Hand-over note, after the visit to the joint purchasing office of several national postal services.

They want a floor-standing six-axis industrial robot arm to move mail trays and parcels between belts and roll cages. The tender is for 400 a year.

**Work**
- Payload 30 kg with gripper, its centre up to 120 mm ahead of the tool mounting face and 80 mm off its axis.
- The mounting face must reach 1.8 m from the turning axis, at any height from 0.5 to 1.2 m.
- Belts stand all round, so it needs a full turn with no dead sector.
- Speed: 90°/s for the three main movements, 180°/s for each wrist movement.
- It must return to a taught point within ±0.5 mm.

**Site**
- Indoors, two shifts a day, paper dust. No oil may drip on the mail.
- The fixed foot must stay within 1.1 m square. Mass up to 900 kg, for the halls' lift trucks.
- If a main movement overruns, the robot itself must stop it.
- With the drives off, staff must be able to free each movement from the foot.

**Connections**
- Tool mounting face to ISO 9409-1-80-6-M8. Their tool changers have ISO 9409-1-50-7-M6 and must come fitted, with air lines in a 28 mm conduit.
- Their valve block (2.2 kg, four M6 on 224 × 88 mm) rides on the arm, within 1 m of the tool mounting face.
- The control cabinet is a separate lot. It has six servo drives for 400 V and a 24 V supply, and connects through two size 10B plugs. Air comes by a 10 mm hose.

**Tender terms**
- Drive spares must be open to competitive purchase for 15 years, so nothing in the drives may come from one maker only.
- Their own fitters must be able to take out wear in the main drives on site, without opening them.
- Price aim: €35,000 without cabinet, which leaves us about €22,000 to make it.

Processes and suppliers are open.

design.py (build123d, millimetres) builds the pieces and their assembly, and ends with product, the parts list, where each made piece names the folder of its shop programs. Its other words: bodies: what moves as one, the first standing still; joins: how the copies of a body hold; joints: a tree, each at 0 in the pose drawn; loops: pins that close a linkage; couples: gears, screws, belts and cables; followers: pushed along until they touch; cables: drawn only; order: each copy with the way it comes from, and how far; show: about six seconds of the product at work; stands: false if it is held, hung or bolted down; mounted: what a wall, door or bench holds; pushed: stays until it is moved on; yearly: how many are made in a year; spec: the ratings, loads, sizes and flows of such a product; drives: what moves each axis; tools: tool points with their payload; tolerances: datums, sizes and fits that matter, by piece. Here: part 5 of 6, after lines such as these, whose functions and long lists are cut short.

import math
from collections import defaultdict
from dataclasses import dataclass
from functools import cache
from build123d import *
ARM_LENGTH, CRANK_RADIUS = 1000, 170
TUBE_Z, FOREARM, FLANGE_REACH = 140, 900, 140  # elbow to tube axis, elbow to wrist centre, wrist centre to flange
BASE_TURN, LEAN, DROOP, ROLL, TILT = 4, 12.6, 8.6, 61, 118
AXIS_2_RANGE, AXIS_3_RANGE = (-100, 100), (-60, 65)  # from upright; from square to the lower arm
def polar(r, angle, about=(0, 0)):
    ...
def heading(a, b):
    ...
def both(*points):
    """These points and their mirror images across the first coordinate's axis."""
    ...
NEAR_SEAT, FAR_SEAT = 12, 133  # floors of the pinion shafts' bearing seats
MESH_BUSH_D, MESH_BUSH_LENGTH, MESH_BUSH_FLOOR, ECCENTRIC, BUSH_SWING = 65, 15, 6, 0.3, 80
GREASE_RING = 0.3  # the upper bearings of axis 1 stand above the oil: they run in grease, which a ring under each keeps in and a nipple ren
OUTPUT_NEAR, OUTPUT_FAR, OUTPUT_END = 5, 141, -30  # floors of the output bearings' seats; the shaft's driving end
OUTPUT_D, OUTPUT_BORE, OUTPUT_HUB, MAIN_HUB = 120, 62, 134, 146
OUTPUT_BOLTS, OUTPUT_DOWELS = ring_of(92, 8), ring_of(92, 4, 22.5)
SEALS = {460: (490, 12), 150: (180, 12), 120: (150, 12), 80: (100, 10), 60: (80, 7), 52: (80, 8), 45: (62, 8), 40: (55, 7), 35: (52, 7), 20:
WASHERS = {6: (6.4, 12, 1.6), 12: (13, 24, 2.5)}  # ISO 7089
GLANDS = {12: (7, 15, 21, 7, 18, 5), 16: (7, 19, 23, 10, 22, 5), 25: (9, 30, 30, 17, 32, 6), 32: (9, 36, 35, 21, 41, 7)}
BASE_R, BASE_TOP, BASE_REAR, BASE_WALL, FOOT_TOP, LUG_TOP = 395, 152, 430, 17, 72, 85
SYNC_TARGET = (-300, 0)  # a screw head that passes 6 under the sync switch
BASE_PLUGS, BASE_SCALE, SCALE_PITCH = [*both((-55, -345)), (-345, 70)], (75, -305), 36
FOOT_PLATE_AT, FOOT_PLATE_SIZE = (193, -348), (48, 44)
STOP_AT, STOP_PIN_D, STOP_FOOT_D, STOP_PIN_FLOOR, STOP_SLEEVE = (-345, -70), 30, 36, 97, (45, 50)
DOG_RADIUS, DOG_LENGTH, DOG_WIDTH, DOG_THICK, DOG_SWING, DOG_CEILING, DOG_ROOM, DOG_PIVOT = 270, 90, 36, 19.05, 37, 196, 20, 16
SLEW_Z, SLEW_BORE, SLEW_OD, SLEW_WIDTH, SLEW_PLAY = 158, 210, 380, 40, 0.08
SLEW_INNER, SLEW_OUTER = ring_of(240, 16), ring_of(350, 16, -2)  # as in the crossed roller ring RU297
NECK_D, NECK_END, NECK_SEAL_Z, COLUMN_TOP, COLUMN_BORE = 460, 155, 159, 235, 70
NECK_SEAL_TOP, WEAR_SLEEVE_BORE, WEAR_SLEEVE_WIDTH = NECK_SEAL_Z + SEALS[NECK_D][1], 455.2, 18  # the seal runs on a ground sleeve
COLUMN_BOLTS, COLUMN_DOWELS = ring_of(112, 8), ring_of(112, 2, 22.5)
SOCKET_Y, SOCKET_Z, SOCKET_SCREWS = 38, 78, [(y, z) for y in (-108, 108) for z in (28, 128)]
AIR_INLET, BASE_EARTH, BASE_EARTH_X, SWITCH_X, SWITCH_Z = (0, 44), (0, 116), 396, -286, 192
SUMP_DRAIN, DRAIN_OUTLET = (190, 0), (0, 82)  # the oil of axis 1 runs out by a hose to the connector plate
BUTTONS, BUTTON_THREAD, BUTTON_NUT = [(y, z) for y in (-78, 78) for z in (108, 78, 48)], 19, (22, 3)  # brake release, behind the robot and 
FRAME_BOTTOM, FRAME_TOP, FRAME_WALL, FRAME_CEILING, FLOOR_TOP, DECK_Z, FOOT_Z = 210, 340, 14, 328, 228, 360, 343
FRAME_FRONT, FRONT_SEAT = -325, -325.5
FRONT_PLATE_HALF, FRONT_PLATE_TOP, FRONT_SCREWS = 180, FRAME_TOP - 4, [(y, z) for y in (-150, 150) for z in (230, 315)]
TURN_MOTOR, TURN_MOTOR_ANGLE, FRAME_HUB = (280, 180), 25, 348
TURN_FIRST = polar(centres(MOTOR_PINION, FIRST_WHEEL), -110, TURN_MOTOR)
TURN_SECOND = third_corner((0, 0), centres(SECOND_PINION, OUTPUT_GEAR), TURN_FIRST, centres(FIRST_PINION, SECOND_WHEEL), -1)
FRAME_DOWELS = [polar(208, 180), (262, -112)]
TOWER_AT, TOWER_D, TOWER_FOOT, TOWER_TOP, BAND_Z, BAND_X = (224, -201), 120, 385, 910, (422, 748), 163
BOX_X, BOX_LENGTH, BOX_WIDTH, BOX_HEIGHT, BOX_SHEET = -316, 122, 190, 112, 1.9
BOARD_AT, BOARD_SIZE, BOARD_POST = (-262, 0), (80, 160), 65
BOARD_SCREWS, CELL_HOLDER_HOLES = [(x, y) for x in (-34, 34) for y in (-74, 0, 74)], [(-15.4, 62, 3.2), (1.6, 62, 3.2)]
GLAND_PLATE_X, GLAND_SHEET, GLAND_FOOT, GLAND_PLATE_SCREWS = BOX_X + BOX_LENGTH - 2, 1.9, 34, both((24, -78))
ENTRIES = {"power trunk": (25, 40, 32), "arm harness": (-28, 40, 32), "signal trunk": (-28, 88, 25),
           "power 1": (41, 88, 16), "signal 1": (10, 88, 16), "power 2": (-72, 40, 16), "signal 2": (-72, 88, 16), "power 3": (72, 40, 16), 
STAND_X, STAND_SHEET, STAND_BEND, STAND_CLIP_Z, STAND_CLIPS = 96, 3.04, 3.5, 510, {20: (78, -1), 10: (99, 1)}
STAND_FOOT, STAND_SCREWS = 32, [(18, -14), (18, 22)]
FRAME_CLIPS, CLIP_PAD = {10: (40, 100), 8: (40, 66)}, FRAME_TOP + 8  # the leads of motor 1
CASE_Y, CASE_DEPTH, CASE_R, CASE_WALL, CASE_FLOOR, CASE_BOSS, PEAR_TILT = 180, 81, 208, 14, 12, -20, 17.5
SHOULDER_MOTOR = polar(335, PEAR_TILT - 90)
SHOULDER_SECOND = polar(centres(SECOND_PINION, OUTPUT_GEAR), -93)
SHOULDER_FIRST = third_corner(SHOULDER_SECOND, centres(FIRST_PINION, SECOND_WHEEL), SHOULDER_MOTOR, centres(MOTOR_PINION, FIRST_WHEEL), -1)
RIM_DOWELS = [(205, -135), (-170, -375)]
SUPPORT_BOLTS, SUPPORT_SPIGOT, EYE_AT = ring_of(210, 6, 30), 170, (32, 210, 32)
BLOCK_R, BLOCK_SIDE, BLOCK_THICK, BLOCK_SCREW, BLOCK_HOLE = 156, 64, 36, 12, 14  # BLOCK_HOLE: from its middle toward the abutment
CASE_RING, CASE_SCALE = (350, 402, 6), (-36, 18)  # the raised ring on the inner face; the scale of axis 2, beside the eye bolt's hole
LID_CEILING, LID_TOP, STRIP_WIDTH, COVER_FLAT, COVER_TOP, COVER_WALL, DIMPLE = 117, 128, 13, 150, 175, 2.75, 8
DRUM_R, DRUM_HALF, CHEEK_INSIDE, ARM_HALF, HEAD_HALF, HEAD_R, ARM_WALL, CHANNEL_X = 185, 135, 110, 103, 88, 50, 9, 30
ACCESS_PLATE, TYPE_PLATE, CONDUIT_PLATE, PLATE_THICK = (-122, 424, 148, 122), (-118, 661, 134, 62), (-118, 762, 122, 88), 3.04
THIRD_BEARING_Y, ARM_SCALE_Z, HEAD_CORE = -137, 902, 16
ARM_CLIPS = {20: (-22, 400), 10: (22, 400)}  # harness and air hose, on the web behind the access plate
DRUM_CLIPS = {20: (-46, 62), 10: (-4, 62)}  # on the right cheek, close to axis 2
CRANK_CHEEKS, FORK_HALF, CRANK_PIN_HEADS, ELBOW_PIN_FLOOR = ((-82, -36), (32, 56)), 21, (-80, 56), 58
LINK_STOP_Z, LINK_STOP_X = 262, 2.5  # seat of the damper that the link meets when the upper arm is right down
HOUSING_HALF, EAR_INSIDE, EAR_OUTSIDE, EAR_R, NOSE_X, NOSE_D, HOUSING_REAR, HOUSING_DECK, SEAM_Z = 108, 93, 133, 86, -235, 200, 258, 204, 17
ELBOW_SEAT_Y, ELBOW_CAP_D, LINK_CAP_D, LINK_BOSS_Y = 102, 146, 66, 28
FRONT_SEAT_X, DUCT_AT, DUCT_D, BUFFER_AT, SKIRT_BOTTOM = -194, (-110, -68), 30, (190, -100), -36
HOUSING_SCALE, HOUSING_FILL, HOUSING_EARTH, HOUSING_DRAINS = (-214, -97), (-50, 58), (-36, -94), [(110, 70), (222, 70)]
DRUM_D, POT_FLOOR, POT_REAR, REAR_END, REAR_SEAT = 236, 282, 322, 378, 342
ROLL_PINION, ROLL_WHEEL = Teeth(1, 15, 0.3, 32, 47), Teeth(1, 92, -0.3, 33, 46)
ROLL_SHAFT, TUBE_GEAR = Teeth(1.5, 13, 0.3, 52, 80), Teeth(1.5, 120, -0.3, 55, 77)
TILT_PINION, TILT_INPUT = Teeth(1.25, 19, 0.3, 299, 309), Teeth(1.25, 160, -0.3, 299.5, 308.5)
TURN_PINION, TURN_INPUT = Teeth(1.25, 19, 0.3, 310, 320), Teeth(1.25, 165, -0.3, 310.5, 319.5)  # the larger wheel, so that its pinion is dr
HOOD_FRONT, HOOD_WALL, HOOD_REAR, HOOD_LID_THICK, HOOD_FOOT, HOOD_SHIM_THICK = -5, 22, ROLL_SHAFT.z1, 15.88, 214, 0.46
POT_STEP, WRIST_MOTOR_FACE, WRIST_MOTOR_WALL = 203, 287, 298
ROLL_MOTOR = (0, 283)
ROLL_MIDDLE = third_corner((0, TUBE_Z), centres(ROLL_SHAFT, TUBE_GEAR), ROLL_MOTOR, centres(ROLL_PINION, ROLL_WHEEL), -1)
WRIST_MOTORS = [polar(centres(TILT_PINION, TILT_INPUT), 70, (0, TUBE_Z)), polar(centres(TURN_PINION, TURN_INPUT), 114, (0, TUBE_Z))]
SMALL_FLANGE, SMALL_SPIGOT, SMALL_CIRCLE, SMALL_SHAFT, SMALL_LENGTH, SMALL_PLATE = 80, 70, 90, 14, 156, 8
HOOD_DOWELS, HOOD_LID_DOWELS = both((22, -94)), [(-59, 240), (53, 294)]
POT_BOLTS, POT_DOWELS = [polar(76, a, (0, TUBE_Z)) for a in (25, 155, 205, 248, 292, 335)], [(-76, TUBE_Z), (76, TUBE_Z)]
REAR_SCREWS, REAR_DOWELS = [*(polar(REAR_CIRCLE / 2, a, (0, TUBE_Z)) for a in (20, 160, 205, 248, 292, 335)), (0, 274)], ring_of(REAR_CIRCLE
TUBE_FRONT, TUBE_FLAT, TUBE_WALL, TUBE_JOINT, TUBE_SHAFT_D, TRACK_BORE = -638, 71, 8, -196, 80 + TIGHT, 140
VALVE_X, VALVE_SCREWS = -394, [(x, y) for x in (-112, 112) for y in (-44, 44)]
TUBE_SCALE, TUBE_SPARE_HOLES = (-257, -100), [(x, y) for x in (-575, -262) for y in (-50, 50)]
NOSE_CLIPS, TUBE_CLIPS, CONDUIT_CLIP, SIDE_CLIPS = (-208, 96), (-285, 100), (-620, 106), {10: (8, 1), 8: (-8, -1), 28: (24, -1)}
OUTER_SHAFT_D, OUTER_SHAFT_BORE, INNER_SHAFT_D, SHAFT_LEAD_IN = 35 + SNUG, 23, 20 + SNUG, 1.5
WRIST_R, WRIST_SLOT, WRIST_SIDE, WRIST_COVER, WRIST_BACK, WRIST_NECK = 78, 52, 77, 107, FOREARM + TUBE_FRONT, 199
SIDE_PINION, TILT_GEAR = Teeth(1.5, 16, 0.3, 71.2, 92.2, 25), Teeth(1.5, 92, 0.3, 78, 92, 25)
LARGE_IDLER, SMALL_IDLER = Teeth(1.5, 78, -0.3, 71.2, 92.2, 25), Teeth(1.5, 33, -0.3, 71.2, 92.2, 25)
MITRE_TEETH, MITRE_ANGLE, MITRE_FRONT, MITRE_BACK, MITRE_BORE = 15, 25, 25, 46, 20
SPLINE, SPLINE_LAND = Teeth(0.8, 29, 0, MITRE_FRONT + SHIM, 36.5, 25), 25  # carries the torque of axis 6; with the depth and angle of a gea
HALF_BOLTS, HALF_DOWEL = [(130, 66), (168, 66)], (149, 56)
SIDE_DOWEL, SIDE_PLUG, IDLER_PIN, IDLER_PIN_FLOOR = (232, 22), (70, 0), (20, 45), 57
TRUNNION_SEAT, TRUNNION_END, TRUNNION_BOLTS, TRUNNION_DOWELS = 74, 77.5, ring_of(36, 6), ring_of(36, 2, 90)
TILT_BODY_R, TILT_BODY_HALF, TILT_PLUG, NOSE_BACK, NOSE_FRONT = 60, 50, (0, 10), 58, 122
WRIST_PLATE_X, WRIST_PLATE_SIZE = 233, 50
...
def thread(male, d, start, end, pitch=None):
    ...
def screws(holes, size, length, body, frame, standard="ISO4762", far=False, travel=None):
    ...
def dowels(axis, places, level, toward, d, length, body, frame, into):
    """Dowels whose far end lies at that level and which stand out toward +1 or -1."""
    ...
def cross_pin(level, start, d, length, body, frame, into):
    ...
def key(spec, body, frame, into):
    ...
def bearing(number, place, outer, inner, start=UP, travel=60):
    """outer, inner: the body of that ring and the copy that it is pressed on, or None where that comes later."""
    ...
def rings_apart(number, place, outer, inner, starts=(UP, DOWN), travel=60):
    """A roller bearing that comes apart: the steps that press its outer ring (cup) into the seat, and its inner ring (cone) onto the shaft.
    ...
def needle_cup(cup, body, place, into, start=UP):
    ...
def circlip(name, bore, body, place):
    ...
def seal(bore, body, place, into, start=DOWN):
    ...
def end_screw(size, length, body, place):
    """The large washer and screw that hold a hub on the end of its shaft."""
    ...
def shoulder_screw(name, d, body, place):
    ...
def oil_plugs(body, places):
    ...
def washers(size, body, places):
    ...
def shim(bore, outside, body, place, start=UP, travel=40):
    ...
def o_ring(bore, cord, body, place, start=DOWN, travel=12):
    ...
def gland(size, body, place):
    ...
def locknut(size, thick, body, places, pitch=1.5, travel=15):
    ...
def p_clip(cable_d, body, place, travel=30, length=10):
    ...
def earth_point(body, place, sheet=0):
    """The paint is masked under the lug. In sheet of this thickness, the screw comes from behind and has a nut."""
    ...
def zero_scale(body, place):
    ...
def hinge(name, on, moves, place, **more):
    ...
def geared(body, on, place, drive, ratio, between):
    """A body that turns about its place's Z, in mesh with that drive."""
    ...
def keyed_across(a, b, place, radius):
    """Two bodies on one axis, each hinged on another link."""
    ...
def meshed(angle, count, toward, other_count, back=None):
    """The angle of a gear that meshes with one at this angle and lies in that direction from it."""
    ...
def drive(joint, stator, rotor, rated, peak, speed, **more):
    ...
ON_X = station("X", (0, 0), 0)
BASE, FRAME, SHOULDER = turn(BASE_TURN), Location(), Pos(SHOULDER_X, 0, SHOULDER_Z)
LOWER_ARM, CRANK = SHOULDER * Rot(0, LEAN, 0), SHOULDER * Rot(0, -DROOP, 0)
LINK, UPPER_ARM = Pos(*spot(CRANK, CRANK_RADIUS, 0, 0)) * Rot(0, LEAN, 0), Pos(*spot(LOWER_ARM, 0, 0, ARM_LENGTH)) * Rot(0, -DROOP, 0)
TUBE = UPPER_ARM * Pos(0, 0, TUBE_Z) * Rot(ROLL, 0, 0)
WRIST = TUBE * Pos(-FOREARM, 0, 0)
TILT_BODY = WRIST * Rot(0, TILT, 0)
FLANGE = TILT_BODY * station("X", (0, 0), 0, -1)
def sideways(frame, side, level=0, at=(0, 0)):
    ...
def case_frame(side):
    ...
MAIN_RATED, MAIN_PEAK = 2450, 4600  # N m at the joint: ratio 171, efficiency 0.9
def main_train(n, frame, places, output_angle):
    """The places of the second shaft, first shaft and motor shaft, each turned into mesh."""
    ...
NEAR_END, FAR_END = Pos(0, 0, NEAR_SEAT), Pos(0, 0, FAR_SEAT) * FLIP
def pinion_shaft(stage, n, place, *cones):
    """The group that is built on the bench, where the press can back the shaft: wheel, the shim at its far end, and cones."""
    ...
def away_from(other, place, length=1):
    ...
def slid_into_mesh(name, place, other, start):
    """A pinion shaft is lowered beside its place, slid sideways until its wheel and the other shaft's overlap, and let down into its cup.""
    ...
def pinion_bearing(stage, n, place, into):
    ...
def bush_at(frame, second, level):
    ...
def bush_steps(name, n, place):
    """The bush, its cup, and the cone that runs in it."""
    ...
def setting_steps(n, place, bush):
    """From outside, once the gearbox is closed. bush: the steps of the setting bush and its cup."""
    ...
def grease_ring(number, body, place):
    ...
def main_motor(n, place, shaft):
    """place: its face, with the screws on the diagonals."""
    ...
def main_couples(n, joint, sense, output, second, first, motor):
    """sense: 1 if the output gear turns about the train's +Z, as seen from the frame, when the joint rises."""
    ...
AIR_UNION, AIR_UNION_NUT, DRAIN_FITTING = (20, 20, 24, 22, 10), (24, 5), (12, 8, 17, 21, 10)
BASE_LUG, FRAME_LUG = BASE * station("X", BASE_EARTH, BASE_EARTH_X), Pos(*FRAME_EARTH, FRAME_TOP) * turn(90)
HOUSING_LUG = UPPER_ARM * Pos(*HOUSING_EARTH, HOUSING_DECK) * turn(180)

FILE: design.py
def base_steps():
    panel = BASE * station("X", (0, 0), BASE_REAR)
    sockets = [panel * Pos(s * SOCKET_Y, SOCKET_Z, PLATE_THICK) for s in (-1, 1)]
    for name, insert in (("Signal connector", "signal and 24 V supply inlet, 42 contacts, 250 V 10 A"), ("Power connector", "motor power inlet, 18 contacts and earth, 500 V 16 A")):
        buy(name, f"heavy-duty bulkhead connector size 10B, {insert}, keyed", "grey paint", material="aluminium", grams=190)
    for name, more in (("Air inlet", "10 bar"), ("Drain union", "with blanking plug")):
        buy(name, f"bulkhead push-in union M20 x 1.5 for 10 mm tube, {more}", "nickel", material="brass", threads=[thread(True, AIR_UNION[0], (0, 0, 0), (0, 0, -AIR_UNION[1]), 1.5)])
    buy("Drain fitting", "push-in fitting M12 x 1.5 for 10 mm tube", "nickel", material="brass", threads=[thread(True, DRAIN_FITTING[0], (0, 0, 0), (0, 0, -DRAIN_FITTING[1]), 1.5)])
    buy("Brake button", "panel push button 19 mm, momentary, flush, 5 A, sealed IP67", "stainless steel", material="stainless steel 304", grams=25, threads=[thread(True, BUTTON_THREAD, (0, 0, 0), (0, 0, -16), 1)])
    buy("Stop sleeve", "polyurethane tube {} x {} x {}, 90 Shore A".format(STOP_PIN_D, *STOP_SLEEVE), "black rubber", material="TPU")
    fitted = [put("Connector plate", "base", panel), put("Brake button", "base", [panel * Pos(*at, PLATE_THICK) for at in BUTTONS], UP, 50), locknut(BUTTON_THREAD, BUTTON_NUT[1], "base", [panel * Pos(*at) for at in BUTTONS], 1, 45)]
    for name, at in (("Air inlet", AIR_INLET), ("Drain union", DRAIN_OUTLET)):
        fitted += [put(name, "base", panel * Pos(*at, PLATE_THICK), UP, 30), locknut(AIR_UNION[0], AIR_UNION_NUT[1], "base", [panel * Pos(*at)])]
    fitted += [put("Signal connector", "base", sockets[0], UP, 40), put("Power connector", "base", sockets[1], UP, 40), *(screws(CONNECTOR_HOLES, 4, 12, "base", at) for at in sockets),
               put(buy("Nut M4", "ISO4032 M4"), "base", [panel * Pos(*at, 0) * FLIP for at in SOCKET_FEET], UP, 15)]
    return [
        put("Base", "base", BASE), put("Drain fitting", "base", BASE * Pos(*SUMP_DRAIN, BASE_TOP - BASE_WALL) * FLIP, UP, 20), washers(12, "base", [BASE * Pos(*at, BASE_TOP) for at in BASE_PLUGS]),
        screws([*(Drilled("Z", at, BASE_TOP + WASHERS[12][2], 0, 12) for at in BASE_PLUGS), Drilled("Z", SYNC_TARGET, BASE_TOP, 0, 12)], 12, 16, "base", BASE),
        put("Foot plate", "base", BASE * Pos(*FOOT_PLATE_AT, FOOT_TOP), UP, 20), screws([Drilled("Z", FOOT_PLATE_AT, FOOT_TOP + PLATE_THICK, 0, 6)], 6, 10, "base", BASE, "ISO7380"),
        put("Stop pin", "base", BASE * Pos(*STOP_AT), UP, 70, "Base-1"), put("Stop sleeve", "base", BASE * Pos(*STOP_AT, BASE_TOP), UP, 60, "Stop pin-1"),
        *zero_scale("base", BASE * Pos(*BASE_SCALE, BASE_TOP) * turn(180)), *earth_point("base", BASE_LUG), *group("connector panel", fitted, panel, UP, 60),
        screws([Drilled("Z", at, PLATE_THICK, 0, 6) for at in SOCKET_SCREWS], 6, 12, "base", panel),
        seal(NECK_D, "base", BASE * Pos(0, 0, NECK_SEAL_TOP) * FLIP, "Base-1"),
    ]


GLAND_PLATE, BOX = Pos(GLAND_PLATE_X, 0, FRAME_TOP), Pos(BOX_X, 0, FRAME_TOP)
GLAND_LUG, BOX_LUG = GLAND_PLATE * station("X", GLAND_EARTH, -GLAND_SHEET, -1) * turn(180), BOX * station("Y", BOX_EARTH, BOX_WIDTH / 2 - BOX_SHEET, -1) * turn(180)


def gland_plate_steps():
    buy("Box seal", "edge channel for 2 mm sheet, EPDM, 410 long", "black rubber", material="rubber EPDM")
    steps = [put("Gland plate", "frame", GLAND_PLATE), put("Box seal", "frame", GLAND_PLATE, UP, 120), *earth_point("frame", GLAND_LUG, GLAND_SHEET)]
    for y, z, size in ENTRIES.values():
        place = GLAND_PLATE * station("X", (y, z), 0)
        steps += [gland(size, "frame", place), locknut(size, GLANDS[size][5], "frame", [place * Pos(0, 0, -GLAND_SHEET)])]
    return [*group("gland plate", steps, FRAME, UP, 150), screws([Drilled("Z", at, GLAND_SHEET, 0, 5) for at in GLAND_PLATE_SCREWS], 5, 10, "frame", GLAND_PLATE)]


STAND = Pos(STAND_X, 0, FRAME_TOP)
STAND_CLIP_PLACES = {d: station("X", (y, STAND_CLIP_Z), STAND_X - STAND_SHEET, -1) * turn(90 - 90 * side) for d, (y, side) in STAND_CLIPS.items()}


def stand_steps():
    nuts = put(buy("Nut M5", "ISO4032 M5"), "frame", [STAND * station("X", at[:2], 0) for at in STAND_HOLES], UP, 15)
    steps = [put("Cable stand", "frame", STAND), *(step for d, place in STAND_CLIP_PLACES.items() for step in p_clip(d, "frame", place, length=12)), nuts]
    return [*group("cable stand", steps, FRAME, UP, 60), screws([Drilled("Z", at, STAND_SHEET, 0, 8) for at in STAND_SCREWS], 8, 12, "frame", STAND)]


def frame_steps():
    name, ring = "bolted crossed roller bearing RU297X, 210 x 380 x 40, 16 holes in each ring, the outer tapped M12, static 281 kN", Pos(0, 0, SLEW_Z)
    buy("Slewing bearing inner ring", name, "ground steel", material="bearing steel", grams=9400)
    buy("Slewing bearing outer ring", name, "ground steel", material="bearing steel", grams=11900, threads=[thread(False, 12, (*at, SLEW_WIDTH), (*at, 0)) for at in SLEW_OUTER])
    buy("Sync switch", "inductive proximity switch 24 V, block type, range 10 mm", "black plastic", material="PBT", grams=90)
    buy("Standoff", f"male-female hexagon standoff M4 x {BOARD_POST}, brass", "brass", material="brass",
        threads=[thread(True, 4, (0, 0, 0), (0, 0, -7.5)), thread(False, 4, (0, 0, BOARD_POST), (0, 0, BOARD_POST - 9))])
    train, switch, board = station("Z", (0, 0), DECK_Z, -1), station("X", (0, SWITCH_Z), SWITCH_X, -1), Pos(*BOARD_AT, FRAME_TOP + BOARD_POST)
    terminals, front = Pos(*BOARD_AT, FRAME_TOP), station("X", (0, 0), FRONT_SEAT - PLATE_THICK)
    buy("Terminal block", "three-level terminal block, 24 ways, 500 V 32 A", "grey plastic", material="PA6", grams=230)
    second, first, motor = main_train(1, train, [(x, -y) for x, y in (TURN_SECOND, TURN_FIRST, TURN_MOTOR)], -BASE_TURN)
    upper_first, setting = first * NEAR_END, bush_at(FRAME, TURN_SECOND, DECK_Z - NEAR_SEAT) * FLIP
    second, first = (shaft * Pos(0, 0, GREASE_RING) for shaft in (second, first))
    buy("Grease nipple", "grease nipple M6, DIN 71412 A, straight", material="zinc steel", grams=3.1, threads=[thread(True, GREASE_NIPPLE_D, (0, 0, -GREASE_NIPPLE_DEEP), (0, 0, 0))])
    hinge("axis 1", "base", "frame", ring, range=[BASE_TURN - 180, BASE_TURN + 180])
    dog = Pos(*DOG_AT, DOG_FLOOR) * turn(DOG_ANGLE)
    hinge("stop dog", "frame", "stop dog", dog, range=[-DOG_SWING, DOG_SWING])
    buy("Wear sleeve", f"shaft wear sleeve for large radial seals, {WEAR_SLEEVE_BORE} x {NECK_D} x {WEAR_SLEEVE_WIDTH}, hard-chromed steel, ground Ra 0.4", "ground steel", material="steel")
    floor = [put("Frame floor", "frame", FRAME), put("Wear sleeve", "frame", Pos(0, 0, NECK_END), DOWN, 40, "Frame floor-1"), put("Stop dog", "stop dog", dog, DOWN, 40),
             shoulder_screw("Shoulder screw", DOG_PIVOT, "frame", Pos(*DOG_AT, DOG_SEAT) * FLIP)]
    (*mesh_bush, mesh_cone), (*setting_bush, setting_cone) = bush_steps("Mesh bush", 1, bush_at(FRAME, TURN_SECOND, FLOOR_SEAT)), bush_steps("Setting bush", 1, setting)
    (lower_cup, lower_cone), (upper_cup, upper_cone) = pinion_bearing("First", 1, first * FAR_END, "Frame floor-1"), pinion_bearing("First", 1, upper_first, "Frame-1")
    main_couples(1, "axis 1", 1, "Main gear-1", second, first, motor)
    drive("axis 1", "Main motor-1", "Main motor rotor-1", MAIN_RATED, MAIN_PEAK, 100)
    return [
        {"put": [copy_of("Slewing bearing inner ring", "base", BASE * ring), copy_of("Slewing bearing outer ring", "frame", ring)], "from": list(UP), "travel": 120},
        screws(SLEW_RING_HOLES, 12, 45, "base", BASE * ring), *group("frame floor", floor, FRAME, UP, 200), screws(FLOOR_RING_HOLES, 12, 45, "frame", FRAME),
        dowels("Z", FRAME_DOWELS, FLOOR_TOP - 12, 1, 10, 24, "frame", FRAME, "Frame floor-1"),
        *mesh_bush, lower_cup, pinion_shaft("First", 1, first, lower_cone, grease_ring("30204", "first shaft 1", upper_first), upper_cone), {"put": ["@first shaft 1"], "from": list(UP), "travel": 160},
        pinion_shaft("Second", 1, second, mesh_cone), slid_into_mesh("second shaft 1", second, first, DOWN),
        dowels("Z", COLUMN_DOWELS, COLUMN_TOP - 14, 1, 12, 28, "base", BASE, "Base-1"), put("Main gear", "base", BASE * train, DOWN, 160), screws(MAIN_GEAR_HOLES, 12, 100, "base", BASE * train),
        grease_ring("32006", "second shaft 1", setting * Pos(ECCENTRIC, 0, 0)), setting_cone,  # the main gear can't pass this cone: it is warmed to 110 C and slipped on
        *group("frame", [put("Frame", "frame", FRAME), upper_cup, seal(80, "frame", Pos(0, 0, FRAME_HUB) * FLIP, "Frame-1")], FRAME),
        screws(FRAME_HOLES, 12, 120, "frame", FRAME), *setting_steps(1, setting, setting_bush), put("Grease nipple", "frame", [setting * GREASE_WAY.seat, Pos(*FIRST_NIPPLE, DECK_Z)], UP, 20),
        oil_plugs("frame", [Pos(*OIL_FILL, FRAME_TOP)]), put("Sync switch", "frame", switch, UP, 120), screws(SWITCH_HOLES, 4, 30, "frame", switch),
        put("Front plate", "frame", front, DOWN, 30), screws([Drilled("Z", at, 0, PLATE_THICK, 5) for at in FRONT_SCREWS], 5, 10, "frame", front, "ISO7380"),
        gland(12, "frame", Pos(*SWITCH_LEAD, FRAME_TOP)), *earth_point("frame", FRAME_LUG), *gland_plate_steps(), *(step for d, at in FRAME_CLIPS.items() for step in p_clip(d, "frame", Pos(*at, CLIP_PAD) * turn(90))),
        *stand_steps(), *main_motor(1, station("Z", TURN_MOTOR, DECK_Z, -1) * turn(45 - TURN_MOTOR_ANGLE), motor),
        put("Terminal block", "frame", terminals, UP, 20), screws(TERMINAL_HOLES, 4, 12, "frame", terminals), put("Standoff", "frame", [Pos(*at, FRAME_TOP) for at in FRAME_BOARD_POSTS], UP, 20), put("Brake board", "frame", board, UP, 20),
        screws([Drilled("Z", at, 1.6, 0, 4) for at in BOARD_SCREWS], 4, 8, "frame", board, "ISO7380"),
        *group("box", [put("Connection box", "frame", BOX), *earth_point("frame", BOX_LUG, BOX_SHEET)], BOX, (-1, 0, 0), 200), screws([Drilled("Z", at, FRAME_TOP + BOX_SHEET, 0, 5) for at in FRAME_BOX_SCREWS], 5, 10, "frame", FRAME),
    ]


OUTPUT_ANGLES = {1: LEAN + 135, -1: DROOP}


def gearbox_motor(side):
    n, pear = 2 if side > 0 else 3, case_frame(side) * turn(side * PEAR_TILT)
    motor = main_train(n, pear, [SHOULDER_SECOND, SHOULDER_FIRST, SHOULDER_MOTOR], OUTPUT_ANGLES[side] - side * PEAR_TILT)[2]
    return main_motor(n, pear * Pos(*SHOULDER_MOTOR) * turn(SHOULDER_MOTOR_ANGLE + (-135 if side > 0 else -45)), motor)


def gearbox_steps(side):
    """Builds the gearbox on the bench: the right one swings the lower arm, the left one the crank."""
    n, body, name = (2, "lower arm", "Right gear case") if side > 0 else (3, "crank", "Left gear case")
    case, shell = case_frame(side), name + "-1"
    pear, output, gear, lid = case * turn(side * PEAR_TILT), case * turn(OUTPUT_ANGLES[side]), f"Output gear-{n - 1}", f"Gear lid-{n - 1}"
    second, first, motor = main_train(n, pear, [SHOULDER_SECOND, SHOULDER_FIRST, SHOULDER_MOTOR], OUTPUT_ANGLES[side] - side * PEAR_TILT)
    setting = bush_at(pear, SHOULDER_SECOND, FAR_SEAT) * FLIP
    (*mesh_bush, mesh_cone), (*setting_bush, setting_cone) = bush_steps("Mesh bush", n, bush_at(pear, SHOULDER_SECOND, NEAR_SEAT)), bush_steps("Setting bush", n, setting)
    (near_cup, near_cone), (far_cup, far_cone) = pinion_bearing("First", n, first * NEAR_END, shell), pinion_bearing("First", n, first * FAR_END, lid)
    case_cup, case_cone = rings_apart("32924", case * Pos(0, 0, OUTPUT_NEAR), ("frame", shell), (body, gear), travel=100)
    lid_cup, lid_cone = rings_apart("32924", pear * Pos(0, 0, OUTPUT_FAR) * FLIP, ("frame", lid), (body, gear), travel=70)
    # The output gear's teeth lie between the second shaft's cone and wheel, so the two are lowered together.
    last_mesh = [put("Output gear", body, output), case_cone, shim(OUTPUT_D, 150, body, output * Pos(0, 0, OUTPUT_SHOULDERS[1]), UP, 60), lid_cone,
                 pinion_shaft("Second", n, second, mesh_cone, setting_cone), {"put": [f"@second shaft {n}"], "from": away_from(output, second), "travel": 100}]
    main_couples(n, "axis 2" if side > 0 else "crank", -side, gear, second, first, motor)
    steps = [
        put(name, "frame", case), seal(OUTPUT_D, "frame", case * Pos(0, 0, CASE_SEAL_Z), shell), case_cup, *mesh_bush, near_cup,
        *group(f"last mesh {n}", last_mesh, case, UP, 200), pinion_shaft("First", n, first, near_cone, far_cone), slid_into_mesh(f"first shaft {n}", first, second, UP),
        dowels("Z", RIM_DOWELS, CASE_DEPTH - 12, 1, 10, 24, "frame", pear, shell),
        *group(f"lid {n}", [put("Gear lid", "frame", pear), lid_cup, far_cup], pear, UP, 100),
        screws(case_rim_holes(side), 10, 90, "frame", case), seal(OUTPUT_D, "frame", case * Pos(0, 0, LID_BOSS) * FLIP, lid), oil_plugs("frame", [pear * station("Z", at, 0, -1) for at in CASE_PLUGS]),
        oil_plugs("frame", [pear * Pos(*at, LID_TOP) for at in LID_PLUGS]), *setting_steps(n, setting, setting_bush), screws([GREASE_WAY], 6, 10, "frame", setting, "ISO7380"),  # oil reaches this bearing
        dowels("Z", OUTPUT_DOWELS, OUTPUT_END + 14, -1, 12, 28, body, output, gear),
    ]
    return steps if side > 0 else [*steps, *gearbox_motor(side), put("Bearing support", "frame", case, DOWN, 40), screws(SUPPORT_HOLES, 8, 25, "frame", case),
                                   *zero_scale("frame", case * station("Y", CASE_SCALE, EYE_AT[1]) * turn(180))]


def gearbox_bolts(side):
    *inner, rear, window = case_foot_holes(side)
    case = case_frame(side)
    return [dowels("Z", [at for at in FRAME_FOOT_DOWELS if at[1] * side > 0], FOOT_Z - 14, 1, 12, 36, "frame", FRAME, "Frame-1"),
            *(by_path(screws([hole], 16, 45, "frame", case, far=True), case, (0, 50, 0), (side * 320, 0, 0)) for hole in inner[::-1]),
            screws([rear], 16, 45, "frame", case, far=True), by_path(screws([window], 12, 40, "frame", case, far=True), case, (0, 42, 0), (0, 0, 200)),
            # It takes the place of the eye bolt that lifted the gearbox: two of these can't bear the whole robot.
            screws([Drilled("Y", EYE_AT[::2], EYE_AT[1], EYE_AT[1] - 24, 12)], 12, 16, "frame", case)]


def damper(body, place):
    buy("Damper", "polyurethane stop buffer 40 x 34 on a steel core, for M12", "black rubber", material="TPU", grams=130)
    return [put("Damper", body, place, DOWN, 40), screws([Drilled("Z", (0, 0), DAMPER_SEAT, 0, 12)], 12, 35, body, place)]


def stop_block_steps(end):
    middle, hole = at_stop(end, [(BLOCK_R, 0), (BLOCK_R, BLOCK_HOLE)])
    place = case_frame(1) * Pos(*middle, -CASE_RING[2]) * turn(heading(middle, hole) + 90) * FLIP
    return [put("Stop block", "frame", place, UP, 40), shoulder_screw("Block screw", BLOCK_SCREW, "frame", place * Pos(0, BLOCK_HOLE, 0))]


def output_screws(side, body):
    """From outside, through the whole shaft."""
    return screws(OUTPUT_HOLES, 12, 200, body, case_frame(side) * turn(OUTPUT_ANGLES[side]))


def gearbox_cover_steps(side):
    pear = case_frame(side) * turn(side * PEAR_TILT)
    buy("Edge strip", f"edge strip {STRIP_FREE} x 7, EPDM, 2 m, joined to a ring", "black rubber", material="rubber EPDM")
    return [put("Edge strip", "frame", pear, UP, 100), put("Gearbox cover", "frame", pear, UP, 120),
            washers(6, "frame", [pear * hole.seat for hole in COVER_HOLES]), screws(COVER_HOLES, 6, 16, "frame", pear * Pos(0, 0, WASHERS[6][2])),
            *([put("Vent strip", "frame", pear * Pos(0, 0, COVER_FLAT), UP, 40, last("Gearbox cover"), "glue")] if side < 0 else [])]


DRUM_CLIP_PLACES = {d: LOWER_ARM * station("Y", at, CHEEK_INSIDE, -1) for d, at in DRUM_CLIPS.items()}


def shoulder_steps():
    hinge("axis 2", "frame", "lower arm", sideways(SHOULDER, -1), range=[end + LEAN for end in AXIS_2_RANGE])
    hinge("crank", "frame", "crank", sideways(SHOULDER, -1))
    hinge("link", "crank", "link", sideways(LINK, -1))
    drive("axis 2", "Main motor-2", "Main motor rotor-2", MAIN_RATED, MAIN_PEAK, 100)
    pin = sideways(CRANK, 1, at=(CRANK_RADIUS, 0))
    steps = [
        *group("right gearbox", gearbox_steps(1), FRAME, UP, 700), *gearbox_bolts(1), *gearbox_motor(1), *(step for end in AXIS_2_RANGE for step in stop_block_steps(end)),
        put("Lower arm", "lower arm", LOWER_ARM, (0, -1, 0), 500), output_screws(1, "lower arm"), *(step for d, place in DRUM_CLIP_PLACES.items() for step in p_clip(d, "lower arm", place)),
        *damper("lower arm", LOWER_ARM * station("X", (0, LINK_STOP_Z), LINK_STOP_X, -1)),
        bearing("61830", sideways(LOWER_ARM, -1, -THIRD_BEARING_Y - width_of("61830")), ("lower arm", "Lower arm-1"), ("frame", None)),
    ]
    link = [put("Link", "link", LINK), bearing("BS2-2205", sideways(LINK, 1, -LINK_BEARING_HALF), ("link", "Link-1"), ("crank", None)),
            bearing("BS2-2205", sideways(LINK, -1, -LINK_BEARING_HALF, (0, ARM_LENGTH)), ("link", "Link-1"), ("upper arm", None)),
            *(circlip("Link circlip", 52, "link", sideways(LINK, side, LINK_BEARING_HALF, (0, z))) for z, side in LINK_EYES)]
    crank = [put("Crank", "crank", CRANK), *group("link", link, LINK, UP, 120), put("Crank pin", "crank", pin, DOWN, 140), put("Crank sleeve", "crank", pin, UP, 60),
             screws([Drilled("Z", (0, 0), CRANK_PIN_HEADS[1] - 5, 0, 10)], 10, 30, "crank", pin)]
    steps += group("crank", crank, LOWER_ARM)
    steps[-1] = by_path(steps[-1], LOWER_ARM, (0, 42, 0), (600, 0, 0))
    steps += [*group("left gearbox", gearbox_steps(-1), FRAME, (0, -1, 0), 600), *gearbox_bolts(-1), output_screws(-1, "crank")]
    band = [Pos(*TOWER_AT, z) for z in BAND_Z]
    return [
        *steps, *gearbox_cover_steps(1), *gearbox_cover_steps(-1),
        put("Tower foot", "frame", FRAME, (1, 0, 0)), screws(TOWER_FOOT_HOLES, 8, 55, "frame", FRAME), put("Tower", "frame", Pos(*TOWER_AT, TOWER_SOCKET), UP, 600, "Tower foot-1", "glue"),
        *(step for at in band for step in (put("Tower band", "frame", at, UP, 600), screws([Drilled("Y", (-BAND_HOLE, 0), -TOWER_D / 2 - BAND_SHEET, 0, 6)], 6, 10, "frame", at, "ISO7380"))),
        put("Tower cap", "frame", Pos(*TOWER_AT, TOWER_TOP), UP, 60, "Tower-1", "glue"),
    ]


# ---------------------------------------------------------------- the wrist and the drives of axes 5 and 6
SMALL_MOTOR = "AC servo motor 0.75 kW, 2.4 Nm, 7.2 Nm peak, 3000 rpm, 400 V, with oil-tight shaft, resolver, thermal switch and 24 V brake 5 Nm"
HALVES = {5: sideways(WRIST, 1), 6: sideways(WRIST, -1)}
IDLERS = {5: LARGE_IDLER, 6: SMALL_IDLER}
TRUNNION_ANGLES = {5: TILT, 6: meshed(0, MITRE_TEETH, 180, MITRE_TEETH, 180 - TILT)}
IDLER_ANGLES = {n: meshed(TRUNNION_ANGLES[n], TILT_GEAR.count, 0, IDLERS[n].count) for n in HALVES}
SIDE_ANGLES = {n: meshed(IDLER_ANGLES[n], IDLERS[n].count, 0, SIDE_PINION.count) for n in HALVES}
SHAFT_ANGLES = {n: meshed(SIDE_ANGLES[n], MITRE_TEETH, 0, MITRE_TEETH, 180 * (n - 5)) for n in HALVES}
SIDE_SHAFTS = {n: HALVES[n] * Pos(apex_x(IDLERS[n]), 0, 0) * turn(SIDE_ANGLES[n]) for n in HALVES}
LONG_SHAFTS = {n: TUBE * ON_X * turn(SHAFT_ANGLES[n]) for n in HALVES}
IDLER_PLACES = {n: HALVES[n] * Pos(idler_x(IDLERS[n]), 0, 0) * turn(IDLER_ANGLES[n]) for n in HALVES}
FREE_GEAR = HALVES[6] * turn(TRUNNION_ANGLES[6])


MITRE_NOSE = Pos(0, 0, MITRE_FRONT) * FLIP


def half_steps(n, name):
    half, shaft, body, copy = HALVES[n], SIDE_SHAFTS[n], f"side shaft {n}", name + "-1"
    inside = [put("Side shaft", body, shaft), bearing("3904", shaft * Pos(0, 0, SIDE_BEARING_Z), ("tube", copy), (body, last("Side shaft")), DOWN), shim(MITRE_BORE, 28, body, shaft * Pos(0, 0, MITRE_BACK), DOWN),
              key(MITRE_KEY, body, shaft, last("Side shaft")), put("Mitre gear", body, shaft, DOWN, 40, last("Side shaft")), *end_screw(6, 14, body, shaft * MITRE_NOSE)]
    return [put(name, "tube", half), bearing("32910", half * Pos(0, 0, TRUNNION_SEAT) * FLIP, ("tube", copy), ("tilt body", "Tilt body-1")),
            shim(50, 62, "tilt body", half * Pos(0, 0, TRUNNION_COLLAR), DOWN), seal(60, "tube", half * Pos(0, 0, TRUNNION_SEAL_Z), copy), *group(body, inside, shaft, DOWN, 100)]

def long_shaft_steps():
    outer, inner, support = LONG_SHAFTS[5], LONG_SHAFTS[6], WRIST * station("X", (0, 0), SUPPORT_X)
    front = inner * Pos(0, 0, INNER_APEX + INNER_BEARING)
    buy("Shaft bush", "sintered bronze bush 20 x 26 x 20", "bronze", material="sintered bronze")
    return [
        put("Outer mitre gear", "shaft 5", outer * Pos(0, 0, OUTER_APEX)), seal(20, "shaft 5", outer * Pos(0, 0, OUTER_APEX + MITRE_FRONT + BUSH_LENGTH + SEALS[20][1]) * FLIP, "Outer mitre gear-1", UP),
        put("Shaft bush", "shaft 5", outer * Pos(0, 0, OUTER_APEX + MITRE_FRONT), DOWN, 40, "Outer mitre gear-1"),
        put("Outer shaft", "shaft 5", outer, UP, 60), *(cross_pin(OUTER_APEX + OUTER_PIN, 12, 8, 10, "shaft 5", outer * turn(angle), "Outer mitre gear-1") for angle in (0, 180)),
        *group("inner shaft", [put("Inner shaft", "shaft 6", inner), put("Inner mitre gear", "shaft 6", inner * Pos(0, 0, INNER_APEX), DOWN, 40),
                               cross_pin(INNER_APEX + INNER_PIN, -14, 6, 28, "shaft 6", inner, "Inner mitre gear-1")], inner, DOWN, 1150),
        put("Mitre spacer", "shaft 6", inner * Pos(0, 0, INNER_APEX), DOWN, 30),
        *group("shaft support", [put("Shaft support", "tube", support), bearing("61804", front, ("tube", "Shaft support-1"), ("shaft 6", "Inner shaft-1"), DOWN)], inner, DOWN, 30),
        *end_screw(6, 14, "shaft 6", front * FLIP),
    ]


def flange_steps():
    return [
        put("Nose", "tilt body", FLANGE), bearing("32006", FLANGE * Pos(0, 0, NOSE_SEATS[1]), ("tilt body", "Nose-1"), ("flange", "Tool flange-1")),
        seal(45, "tilt body", FLANGE * Pos(0, 0, NOSE_FRONT) * FLIP, "Nose-1"),
        *group("tool flange", [put("Tool flange", "flange", FLANGE), dowels("Z", [FLANGE_DOWEL], FLANGE_REACH - 8, 1, 8, 16, "flange", FLANGE, "Tool flange-1")], FLANGE, UP, 120),
        bearing("32006", FLANGE * Pos(0, 0, NOSE_SEATS[0]) * FLIP, ("tilt body", "Nose-1"), ("flange", "Tool flange-1")),
        shim(SPLINE_LAND, 36, "flange", FLANGE * Pos(0, 0, MITRE_BACK), DOWN), put("Splined mitre gear", "flange", FLANGE, DOWN, 40),
        shim(9, 15, "flange", FLANGE * Pos(0, 0, MITRE_FRONT), DOWN), *end_screw(8, 20, "flange", FLANGE * MITRE_NOSE),
        dowels("Z", NOSE_DOWELS, NOSE_BACK + 9, -1, 5, 16, "tilt body", FLANGE, "Nose-1"),
    ]


def wrist_side_steps(n, idler, cover):
    half, body, place, copy = HALVES[n], f"idler {n}", IDLER_PLACES[n], "Tilt half-1" if n == 5 else "Turn half-1"
    buy("Idler pin", "hardened dowel pin ISO8734 {} x {}".format(*IDLER_PIN), "ground steel", material="bearing steel 100Cr6")
    cap = [put("Wrist cap", "tube", half)]
    if n == 6:
        cap.append(needle_cup("HK2012", "tube", half * Pos(0, 0, CAP_BEARING_Z), last("Wrist cap"), DOWN))
    return [
        put("Idler pin", "tube", place * Pos(0, 0, IDLER_PIN_FLOOR), UP, 30, copy), dowels("Z", [SIDE_DOWEL], WRIST_SIDE - 8, 1, 6, 16, "tube", half, copy),
        *group(body, [put(idler, body, place), needle_cup("HK2020", body, place * Pos(0, 0, LARGE_IDLER.z0), idler + "-1")], place, UP, 40),
        *group(f"cover {n}", [put(cover, "tube", half), needle_cup("HK1512", "tube", SIDE_SHAFTS[n] * Pos(0, 0, SIDE_CEILING), cover + "-1", DOWN)], half, UP, 40), screws(WRIST_COVER_HOLES, 5, 20, "tube", half),
        *(group("wrist cap", cap, half, UP, 30) if n == 6 else cap), screws(WRIST_CAP_HOLES, 5, 16, "tube", half, "ISO10642"), oil_plugs("tube", [half * Pos(*SIDE_PLUG, WRIST_COVER)]),
    ]


def wrist_steps():
    tilt_gear, (washer, screw) = HALVES[5] * turn(TILT), end_screw(8, 20, "free gear", FREE_GEAR * MITRE_NOSE)
    hinge("axis 5", "tube", "tilt body", HALVES[5], range=[-120 - TILT, 120 - TILT])
    hinge("axis 6", "tilt body", "flange", FLANGE, range=[-200, 200], after={"axis 5": 0})
    geared("cross mitre", "tilt body", FREE_GEAR, "axis 6", -1, ["Splined mitre gear-1", "Splined mitre gear-2"])
    hinge("free gear", "tube", "free gear", FREE_GEAR)
    keyed_across("cross mitre", "free gear", FREE_GEAR * Pos(0, 0, (SPLINE.z0 + SPLINE.z1) / 2), SPLINE.pitch_d / 2)
    for n, source, gear, idler, mitre in ((5, "axis 5", "Tilt gear-1", "Large idler-1", "Outer mitre gear-1"), (6, "free gear", "Free gear-1", "Small idler-1", "Inner mitre gear-1")):
        geared(f"idler {n}", "tube", IDLER_PLACES[n], source, -TILT_GEAR.count / IDLERS[n].count, [idler, gear])
        geared(f"side shaft {n}", "tube", SIDE_SHAFTS[n], f"idler {n}", -IDLERS[n].count / SIDE_PINION.count, [f"Side shaft-{n - 4}", idler])
        geared(f"shaft {n}", "tube", LONG_SHAFTS[n], f"side shaft {n}", -1, [mitre, f"Mitre gear-{n - 4}"])
    return [
        *half_steps(5, "Tilt half"), dowels("Z", both(HALF_DOWEL), 8, -1, 6, 16, "tube", HALVES[5], "Tilt half-1"),
        dowels("Z", [(SUPPORT_MIDDLE, y) for y in SUPPORT_DOWELS], SUPPORT_FLOOR + 6, -1, 4, 12, "tube", HALVES[5], "Tilt half-1"),
        *group("tilt body", [put("Tilt body", "tilt body", TILT_BODY), *(put("Trunnion track", "tilt body", half, UP, 40, "Tilt body-1") for half in HALVES.values()),
                             bearing("NKIB5905", FREE_GEAR * Pos(0, 0, SIDE_BEARING_Z), ("tilt body", "Tilt body-1"), ("free gear", "Free gear-1")),
                             circlip("Circlip", 42, "tilt body", FREE_GEAR * Pos(0, 0, CROSS_BEARING_END))], TILT_BODY, (0, -1, 0), 120),
        *group("long shafts", long_shaft_steps(), HALVES[6], UP, 100), screws(SUPPORT_SCREWS, 5, 30, "tube", HALVES[5], travel=50), *group("turn half", half_steps(6, "Turn half"), HALVES[6], UP, 120),
        *(screws(HALF_HOLES, 8, 60, "tube", half, travel=110) for half in HALVES.values()),
        by_path(shim(SPLINE_LAND, 36, "free gear", FREE_GEAR * Pos(0, 0, MITRE_BACK)), TILT_BODY, (0, 24, 0), (-200, 0, 0)),
        by_path(put("Splined mitre gear", "cross mitre", FREE_GEAR), TILT_BODY, (0, 31, 0), (-200, 0, 0)), put("Free gear", "free gear", FREE_GEAR, UP, 90),
        by_path(washer, TILT_BODY, (0, 6, 0), (-200, 0, 0)), {**screw, "travel": 120}, dowels("Z", TRUNNION_DOWELS, TRUNNION_END - 10, 1, 5, 16, "tilt body", tilt_gear, "Tilt body-1"),
        put("Tilt gear", "tilt body", tilt_gear, UP, 30), screws(TILT_GEAR_HOLES, 6, 30, "tilt body", tilt_gear, "ISO10642"),
        *group("flange", flange_steps(), FLANGE, UP, 120), screws(TILT_BODY_HOLES, 6, 90, "tilt body", TILT_BODY, travel=160),
        *wrist_side_steps(5, "Large idler", "Wrist cover"), *wrist_side_steps(6, "Small idler", "Turn cover"),
        oil_plugs("tilt body", [TILT_BODY * station("Z", TILT_PLUG, 0.5 - TILT_BODY_R, -1)]), put("Wrist plate", "tube", WRIST * Pos(WRIST_PLATE_X, 0, TUBE_FLAT), UP, 20, "Tilt half-1", "glue"),
    ]


# ---------------------------------------------------------------- the upper arm
def small_motor(n, rotor, place, shaft):
    stator = copy_of(buy("Wrist motor", SMALL_MOTOR, "black paint", material="aluminium", grams=2700), "upper arm", place)
    return {"put": [stator, copy_of(buy(rotor, SMALL_MOTOR, "bright steel", material="steel", grams=900), f"motor {n}", shaft)], "from": way(place, DOWN), "travel": 80}


def hood_steps():
    middle_angle = meshed(ROLL, TUBE_GEAR.count, heading(TUBE_AXIS, ROLL_MIDDLE), ROLL_SHAFT.count)
    middle = UPPER_ARM * station("X", ROLL_MIDDLE, 0) * turn(middle_angle)
    motor = UPPER_ARM * station("X", ROLL_MOTOR, 0) * turn(meshed(middle_angle, ROLL_WHEEL.count, heading(ROLL_MIDDLE, ROLL_MOTOR), ROLL_PINION.count))
    face = UPPER_ARM * station("X", ROLL_MOTOR, HOOD_FRONT) * turn(90)
    geared("roll shaft", "upper arm", middle, "axis 4", -TUBE_GEAR.count / ROLL_SHAFT.count, ["Roll shaft-1", "Tube gear-1"])
    geared("motor 4", "upper arm", motor, "roll shaft", -ROLL_WHEEL.count / ROLL_PINION.count, ["Roll pinion-1", "Roll wheel-1"])
    rollers, race = rings_apart("NJ202", middle * Pos(0, 0, HOOD_REAR), ("upper arm", "Hood lid-1"), ("roll shaft", "Roll shaft-1"), (DOWN, UP))
    steps = [
        put("Hood", "upper arm", UPPER_ARM),
        *group("roll shaft", [put("Roll shaft", "roll shaft", middle), key(ROLL_KEY, "roll shaft", middle, "Roll shaft-1"), put("Roll wheel", "roll shaft", middle, DOWN, 60, "Roll shaft-1"),
                              bearing("16101", middle * Pos(0, 0, HOOD_WALL - width_of("16101")), ("upper arm", "Hood-1"), ("roll shaft", "Roll shaft-1"), DOWN, 30), race], middle, UP, 100),
        dowels("X", HOOD_LID_DOWELS, HOOD_REAR - 8, 1, 5, 16, "upper arm", UPPER_ARM, "Hood-1"),
        *group("hood lid", [put("Hood lid", "upper arm", UPPER_ARM), rollers], middle, UP, 30),
        screws(HOOD_LID_HOLES, 5, 20, "upper arm", UPPER_ARM),
        *group("motor 4", [small_motor(4, "Roll motor rotor", face, motor * Pos(0, 0, HOOD_FRONT)), put("Roll pinion", "motor 4", motor, UP, 40),
                           cross_pin(ROLL_PIN_X, -10, 4, 20, "motor 4", motor, "Roll pinion-1")], face, DOWN, 80),
        screws(SMALL_HOLES, 5, 20, "upper arm", face),
    ]
    drive("axis 4", last("Wrist motor"), "Roll motor rotor-1", 125, 380, 240)
    return [put("Hood shim", "upper arm", UPPER_ARM * Pos(0, 0, HOUSING_DECK), UP, 40), *group("hood", steps, UPPER_ARM, (0, *(round(v, 3) for v in polar(1, heading(TUBE_AXIS, ROLL_MIDDLE)))), 150),
            dowels("Z", HOOD_DOWELS, HOUSING_DECK - 10, 1, 6, 24, "upper arm", UPPER_ARM, "Rear housing-1"), screws(HOOD_HOLES + HOOD_LID_FEET, 6, 20, "upper arm", UPPER_ARM)]


def upper_arm_steps():
    housing, axis, tube = "Rear housing-1", UPPER_ARM * station("X", TUBE_AXIS, 0), TUBE * ON_X
    hinge("axis 3", "lower arm", "upper arm", sideways(UPPER_ARM, -1), range=[round(end - LEAN - DROOP, 1) for end in AXIS_3_RANGE])
    LOOPS.append({"between": ["link", "upper arm"], "at": spot(UPPER_ARM, CRANK_RADIUS, 0, 0), "axis": [0, 1, 0]})
    hinge("axis 4", "upper arm", "tube", axis, range=[-250 - ROLL, 250 - ROLL], after={"axis 5": 0, "axis 6": 0})
    drive("axis 3", "Main motor-3", "Main motor rotor-3", MAIN_RATED, MAIN_PEAK, 100, **{"with": "axis 2"})
    motors = []
    for n, at, pinion, gear, teeth, wheel, level, radius in ((5, WRIST_MOTORS[0], "Wrist pinion", "Tilt input gear-1", TILT_PINION, TILT_INPUT, TILT_INPUT_KEY[2], OUTER_SHAFT_D / 2),
                                                             (6, WRIST_MOTORS[1], "Turn pinion", "Turn input gear-1", TURN_PINION, TURN_INPUT, TURN_INPUT_PIN, INNER_SHAFT_D / 2)):
        body, face = f"motor {n}", UPPER_ARM * station("X", at, WRIST_MOTOR_FACE)
        shaft = UPPER_ARM * station("X", at, 0) * turn(meshed(SHAFT_ANGLES[n] + ROLL, wheel.count, heading(TUBE_AXIS, at), teeth.count))
        built, fitted = group(body, [small_motor(n, "Wrist motor rotor", face, shaft * Pos(0, 0, WRIST_MOTOR_FACE)), put(pinion, body, shaft, UP, 40, last("Wrist motor rotor")),
                                     cross_pin(WRIST_MOTOR_FACE + WRIST_PIN, -10, 4, 20, body, shaft, last(pinion))], face)
        motors += [built, by_path(fitted, UPPER_ARM, (WRIST_MOTOR_FACE - TURN_PINION.z1 - 1, 0, 0), (0, 0, 130)),
                   by_path(screws(SMALL_HOLES, 5, 16, "upper arm", face), UPPER_ARM, (-SMALL_LENGTH - 12, 0, 0), (0, 0, 130))]
        hinge(f"input gear {n}", "upper arm", f"input gear {n}", axis)
        keyed_across(f"shaft {n}", f"input gear {n}", LONG_SHAFTS[n] * Pos(0, 0, level), radius)
        geared(body, "upper arm", shaft * Pos(0, 0, WRIST_MOTOR_FACE), f"input gear {n}", -wheel.count / teeth.count, [last(pinion), gear])
        # Ratios 48.4 and 49.9; the drive of axis 6 limits its current to what the teeth of the last mitre pair bear. Motor 6 turns with axis 5 as well as with axis 4
        drive(f"axis {n}", last("Wrist motor"), last("Wrist motor rotor"), *((105, 315, 220) if n == 5 else (100, 200, 240)), **{"with": "axis 4"})
    buy("Grommet", f"split grommet for a hole of {DUCT_D}, four cables of 10, EPDM", "black rubber", material="rubber EPDM")
    buy("Buffer", "rubber stop buffer 20 x 34, stud M6", "black rubber", material="rubber", threads=[thread(True, 6, (0, 0, 0), (0, 0, -10))])
    return [
        put("Rear housing", "upper arm", UPPER_ARM), bearing("32924", axis * Pos(0, 0, FRONT_SEAT_X) * FLIP, ("upper arm", housing), ("tube", "Tube-1")), seal(150, "upper arm", axis * Pos(0, 0, NOSE_X), housing),
        {**put("Tube gear", "tube", tube), "from": way(UPPER_ARM)},
        *group("tube", [put("Tube", "tube", TUBE), put("Seal track", "tube", tube, UP, 60, "Tube-1"), put("Tube shaft", "tube", tube, UP, 30), screws(TUBE_SHAFT_HOLES, 8, 30, "tube", tube, far=True),
                        key(TUBE_KEY, "tube", tube, "Tube shaft-1"), bearing("6009", tube * Pos(0, 0, FRONT_BEARING_X), ("tube", "Tube-1"), ("shaft 5", "Outer mitre gear-1"), DOWN),
                        seal(52, "tube", tube * Pos(0, 0, FRONT_BEARING_X) * FLIP, "Tube-1", UP), dowels("X", TUBE_DOWELS, TUBE_FRONT + 12, -1, 8, 20, "tube", TUBE, "Tube-1")], tube, DOWN, 560),
        put("Spacer sleeve", "tube", tube, UP, 240), dowels("X", POT_DOWELS, HOUSING_REAR - 10, 1, 8, 20, "upper arm", UPPER_ARM, housing),
        put("Gear pot", "upper arm", UPPER_ARM, (1, 0, 0)), screws(POT_HOLES, 8, 30, "upper arm", UPPER_ARM, travel=90),
        bearing("32916", axis * Pos(0, 0, REAR_BEARING_X), ("upper arm", "Gear pot-1"), ("tube", "Tube shaft-1"), UP, 80),
        *group("wrist", wrist_steps(), tube, DOWN, 1050), *(by_path(screws([hole], 10, 35, "tube", half, far=True), half, (-36, 0, 0), (0, math.copysign(60, hole.at[0]), 0)) for half in HALVES.values() for hole in half_flange_holes()),
        {**seal(35, "tube", tube * Pos(0, 0, REAR_SEAL_X), "Tube shaft-1", UP), "travel": 100}, bearing("61907", axis * Pos(0, 0, POT_FLOOR - width_of("61907")), ("tube", "Tube shaft-1"), ("shaft 5", "Outer shaft-1"), UP, 100),
        shim(80, 100, "tube", tube * Pos(0, 0, POT_FLOOR), UP, 80), put("End ring", "tube", tube, UP, 80), screws(END_RING_HOLES, 5, 16, "tube", tube, "ISO10642", travel=60),
        by_path(key(TILT_INPUT_KEY, "shaft 5", LONG_SHAFTS[5], "Outer shaft-1"), LONG_SHAFTS[5], (4, 0, 0), (0, 0, 80)), put("Tilt input gear", "input gear 5", LONG_SHAFTS[5], UP, 80),
        put("Thrust washer", "input gear 5", axis * Pos(0, 0, TILT_INPUT.z1), UP, 60), put("Turn input gear", "input gear 6", LONG_SHAFTS[6], UP, 60),
        cross_pin(TURN_INPUT_PIN, -16, 6, 32, "input gear 6", LONG_SHAFTS[6], "Turn input gear-1"), dowels("X", REAR_DOWELS, POT_REAR - 9, 1, 5, 16, "upper arm", UPPER_ARM, "Gear pot-1"),
        *group("rear cover", [put("Rear cover", "upper arm", UPPER_ARM), bearing("61904", axis * Pos(0, 0, REAR_SEAT - width_of("61904")), ("upper arm", "Rear cover-1"), ("shaft 6", "Inner shaft-1"), DOWN)], axis, UP, 60),
        screws(REAR_COVER_HOLES[:-1], 5, 50, "upper arm", UPPER_ARM), screws(REAR_COVER_HOLES[-1:], 5, 12, "upper arm", UPPER_ARM),
        oil_plugs("upper arm", [UPPER_ARM * Pos(*HOUSING_FILL, HOUSING_DECK)]), oil_plugs("upper arm", [sideways(UPPER_ARM, 1, HOUSING_HALF, at) for at in HOUSING_DRAINS]), *hood_steps(), *motors,
        *zero_scale("upper arm", sideways(UPPER_ARM, -1, -HOUSING_SCALE[1], (HOUSING_SCALE[0], TUBE_Z)) * turn(-90)),
        put("Buffer", "upper arm", UPPER_ARM * station("Z", BUFFER_AT, SKIRT_BOTTOM + 1, -1), UP, 20), *earth_point("upper arm", HOUSING_LUG),
        put("Grommet", "upper arm", UPPER_ARM * Pos(*DUCT_AT, HOUSING_DECK), UP, 20, housing),
        *(step for ear in (sideways(UPPER_ARM, s) for s in (-1, 1)) for step in (
            seal(40, "upper arm", ear * Pos(0, 0, EAR_INSIDE + 1), housing, UP), bearing("32008", ear * Pos(0, 0, ELBOW_SEAT_Y), ("upper arm", housing), ("lower arm", None)))),
    ]


def cap_steps(name, place, face, seat_d):
    steps = [put(name, "upper arm", place, joined="Rear housing-1"), o_ring(seat_d - 2 * CAP_CORD, CAP_CORD, "upper arm", place * Pos(0, 0, face - CAP_RING_DEPTH))]
    return group(last(name).lower(), steps, place, UP, 20)


ARM_CLIP_PLACES = {d: LOWER_ARM * station("X", at, CHANNEL_X - ARM_WALL, -1) for d, at in ARM_CLIPS.items()}


def elbow_steps():
    steps = [step for d, place in ARM_CLIP_PLACES.items() for step in p_clip(d, "lower arm", place, 200)]
    for spec, name in ((ACCESS_PLATE, "Access plate"), (TYPE_PLATE, "Type plate"), (CONDUIT_PLATE, "Conduit plate")):
        steps += [put(name, "lower arm", LOWER_ARM * station("X", (0, spec[1]), spec[0], -1), UP, 30),
                  screws([Drilled("X", at, spec[0] - PLATE_THICK, 0, 5) for at in plate_screws(spec)], 5, 10, "lower arm", LOWER_ARM, "ISO7380")]
    steps += [*zero_scale("lower arm", sideways(LOWER_ARM, -1, HEAD_HALF, (0, ARM_SCALE_Z)) * turn(180)), *group("upper arm", upper_arm_steps(), LOWER_ARM, UP, 400)]
    for side in (-1, 1):
        ear = sideways(LOWER_ARM, side, at=(0, ARM_LENGTH))
        steps += [shim(28, 40, "lower arm", ear * Pos(0, 0, ELBOW_PIN_FLOOR), UP, 100), put("Elbow pin", "lower arm", ear, UP, 90),
                  screws([Drilled("Z", (0, 0), ELBOW_CLAMP_Y - 11, 0, 16)], 16, 90, "lower arm", ear, travel=130), *cap_steps("Elbow cap", ear, EAR_OUTSIDE, ELBOW_CAP_SEAT)]
    pin = sideways(UPPER_ARM, 1, at=(CRANK_RADIUS, 0))
    return [*steps, put("Link pin", "upper arm", pin, DOWN, 170), put("Link sleeve", "upper arm", pin, UP, 120), screws([Drilled("Z", (0, 0), PIN_HEAD_Y - 5, 0, 10)], 10, 70, "upper arm", pin, travel=110),
            *(step for side in (-1, 1) for step in cap_steps("Link cap", sideways(UPPER_ARM, side, at=(CRANK_RADIUS, 0)), HOUSING_HALF, LINK_CAP_SEAT))]


VALVES, COUPLING = TUBE * Pos(VALVE_X, 0, TUBE_FLAT), FLANGE * Pos(0, 0, ADAPTER_END)
HOSE_ELBOW = FLANGE * station("X", (0, HOSE_PORT), ADAPTER_WAIST / 2) * turn(40)


def side_clip(frame, at, level, cable_d):
    height, side = SIDE_CLIPS[cable_d]
    return frame * station("Y", (at[0], level + height), at[1]) * turn(-90 * side)


ROLL_CLIPS = {d: (("upper arm", side_clip(UPPER_ARM, NOSE_CLIPS, TUBE_Z, d)), ("tube", side_clip(TUBE, TUBE_CLIPS, 0, d))) for d in (10, 8)}
TOOL_CLIP = side_clip(TUBE, CONDUIT_CLIP, 0, 28)


def finishing_steps():
    buy("Valve terminal", "valve terminal, five 5/2 solenoid valves 24 V 2 W, with regulator and gauge", "black plastic", material="aluminium", grams=2200)
    buy("Tool coupling", "pneumatic tool changer, robot side, 106 x 16, 50 kg, flange ISO 9409-1-50-7-M6", "blackened steel", material="aluminium", grams=450)
    buy("Hose elbow", "swivel elbow M20x1.5 for conduit 28", "black plastic", material="PA6", grams=45, threads=[thread(True, HOSE_THREAD, (0, 0, 0), (0, 0, -13), 1.5)])
    return [
        put("Top cover", "upper arm", UPPER_ARM), *(screws(TOP_COVER_HOLES[k:k + 3], 5, 12, "upper arm", UPPER_ARM, "ISO7380") for k in (0, 3)),
        put("Valve terminal", "tube", VALVES, UP, 40), screws(VALVE_HOLES, 6, 16, "tube", VALVES), *zero_scale("tube", sideways(TUBE, -1, -TUBE_SCALE[1], (TUBE_SCALE[0], 0)) * turn(90)),
        *(step for d, clips in ROLL_CLIPS.items() for body, place in clips for step in p_clip(d, body, place)), *p_clip(28, "tube", TOOL_CLIP),
        *group("tool adapter", [put("Tool adapter", "flange", FLANGE), dowels("Z", [COUPLING_DOWEL], -9, 1, 6, 16, "flange", COUPLING, "Tool adapter-1")], FLANGE, UP, 30),
        screws(ADAPTER_HOLES, 8, 25, "flange", FLANGE, travel=90), put("Tool coupling", "flange", COUPLING, UP, 30), screws(COUPLING_HOLES, 6, 20, "flange", COUPLING), put("Hose elbow", "flange", HOSE_ELBOW, UP, 30),
    ]


ORDER = [*base_steps(), *frame_steps(), *shoulder_steps(), *elbow_steps(), *finishing_steps()]


def copies(name, piece):
    return [place * piece for place in PLACES[name]]


if __name__ == "__main__":
    assembly = Compound(children=[
        *copies("Base", make_base()),  # Base
        *copies("Stop pin", make_stop_pin()),  # Stop pin
        *copies("Zero scale", make_zero_scale()),  # Zero scale
        *copies("Connector plate", make_connector_plate()),  # Connector plate
        *copies("Foot plate", make_foot_plate()),  # Foot plate
        *copies("Front plate", make_front_plate()),  # Front plate
        *copies("Frame floor", make_frame_floor()),  # Frame floor
        *copies("Stop dog", make_stop_dog()),  # Stop dog
        *copies("Mesh bush", make_mesh_bush()),  # Mesh bush
        *copies("Setting bush", make_setting_bush()),  # Setting bush
        *copies("Setting spindle", make_setting_spindle()),  # Setting spindle
        *copies("Second shaft", make_second_shaft()),  # Second shaft
        *copies("Second wheel", make_second_wheel()),  # Second wheel
        *copies("First shaft", make_first_shaft()),  # First shaft
        *copies("First wheel", make_first_wheel()),  # First wheel
        *copies("Main gear", make_main_gear()),  # Main gear
        *copies("Frame", make_frame()),  # Frame
        *copies("Gland plate", make_gland_plate()),  # Gland plate
        *copies("Cable stand", make_cable_stand()),  # Cable stand
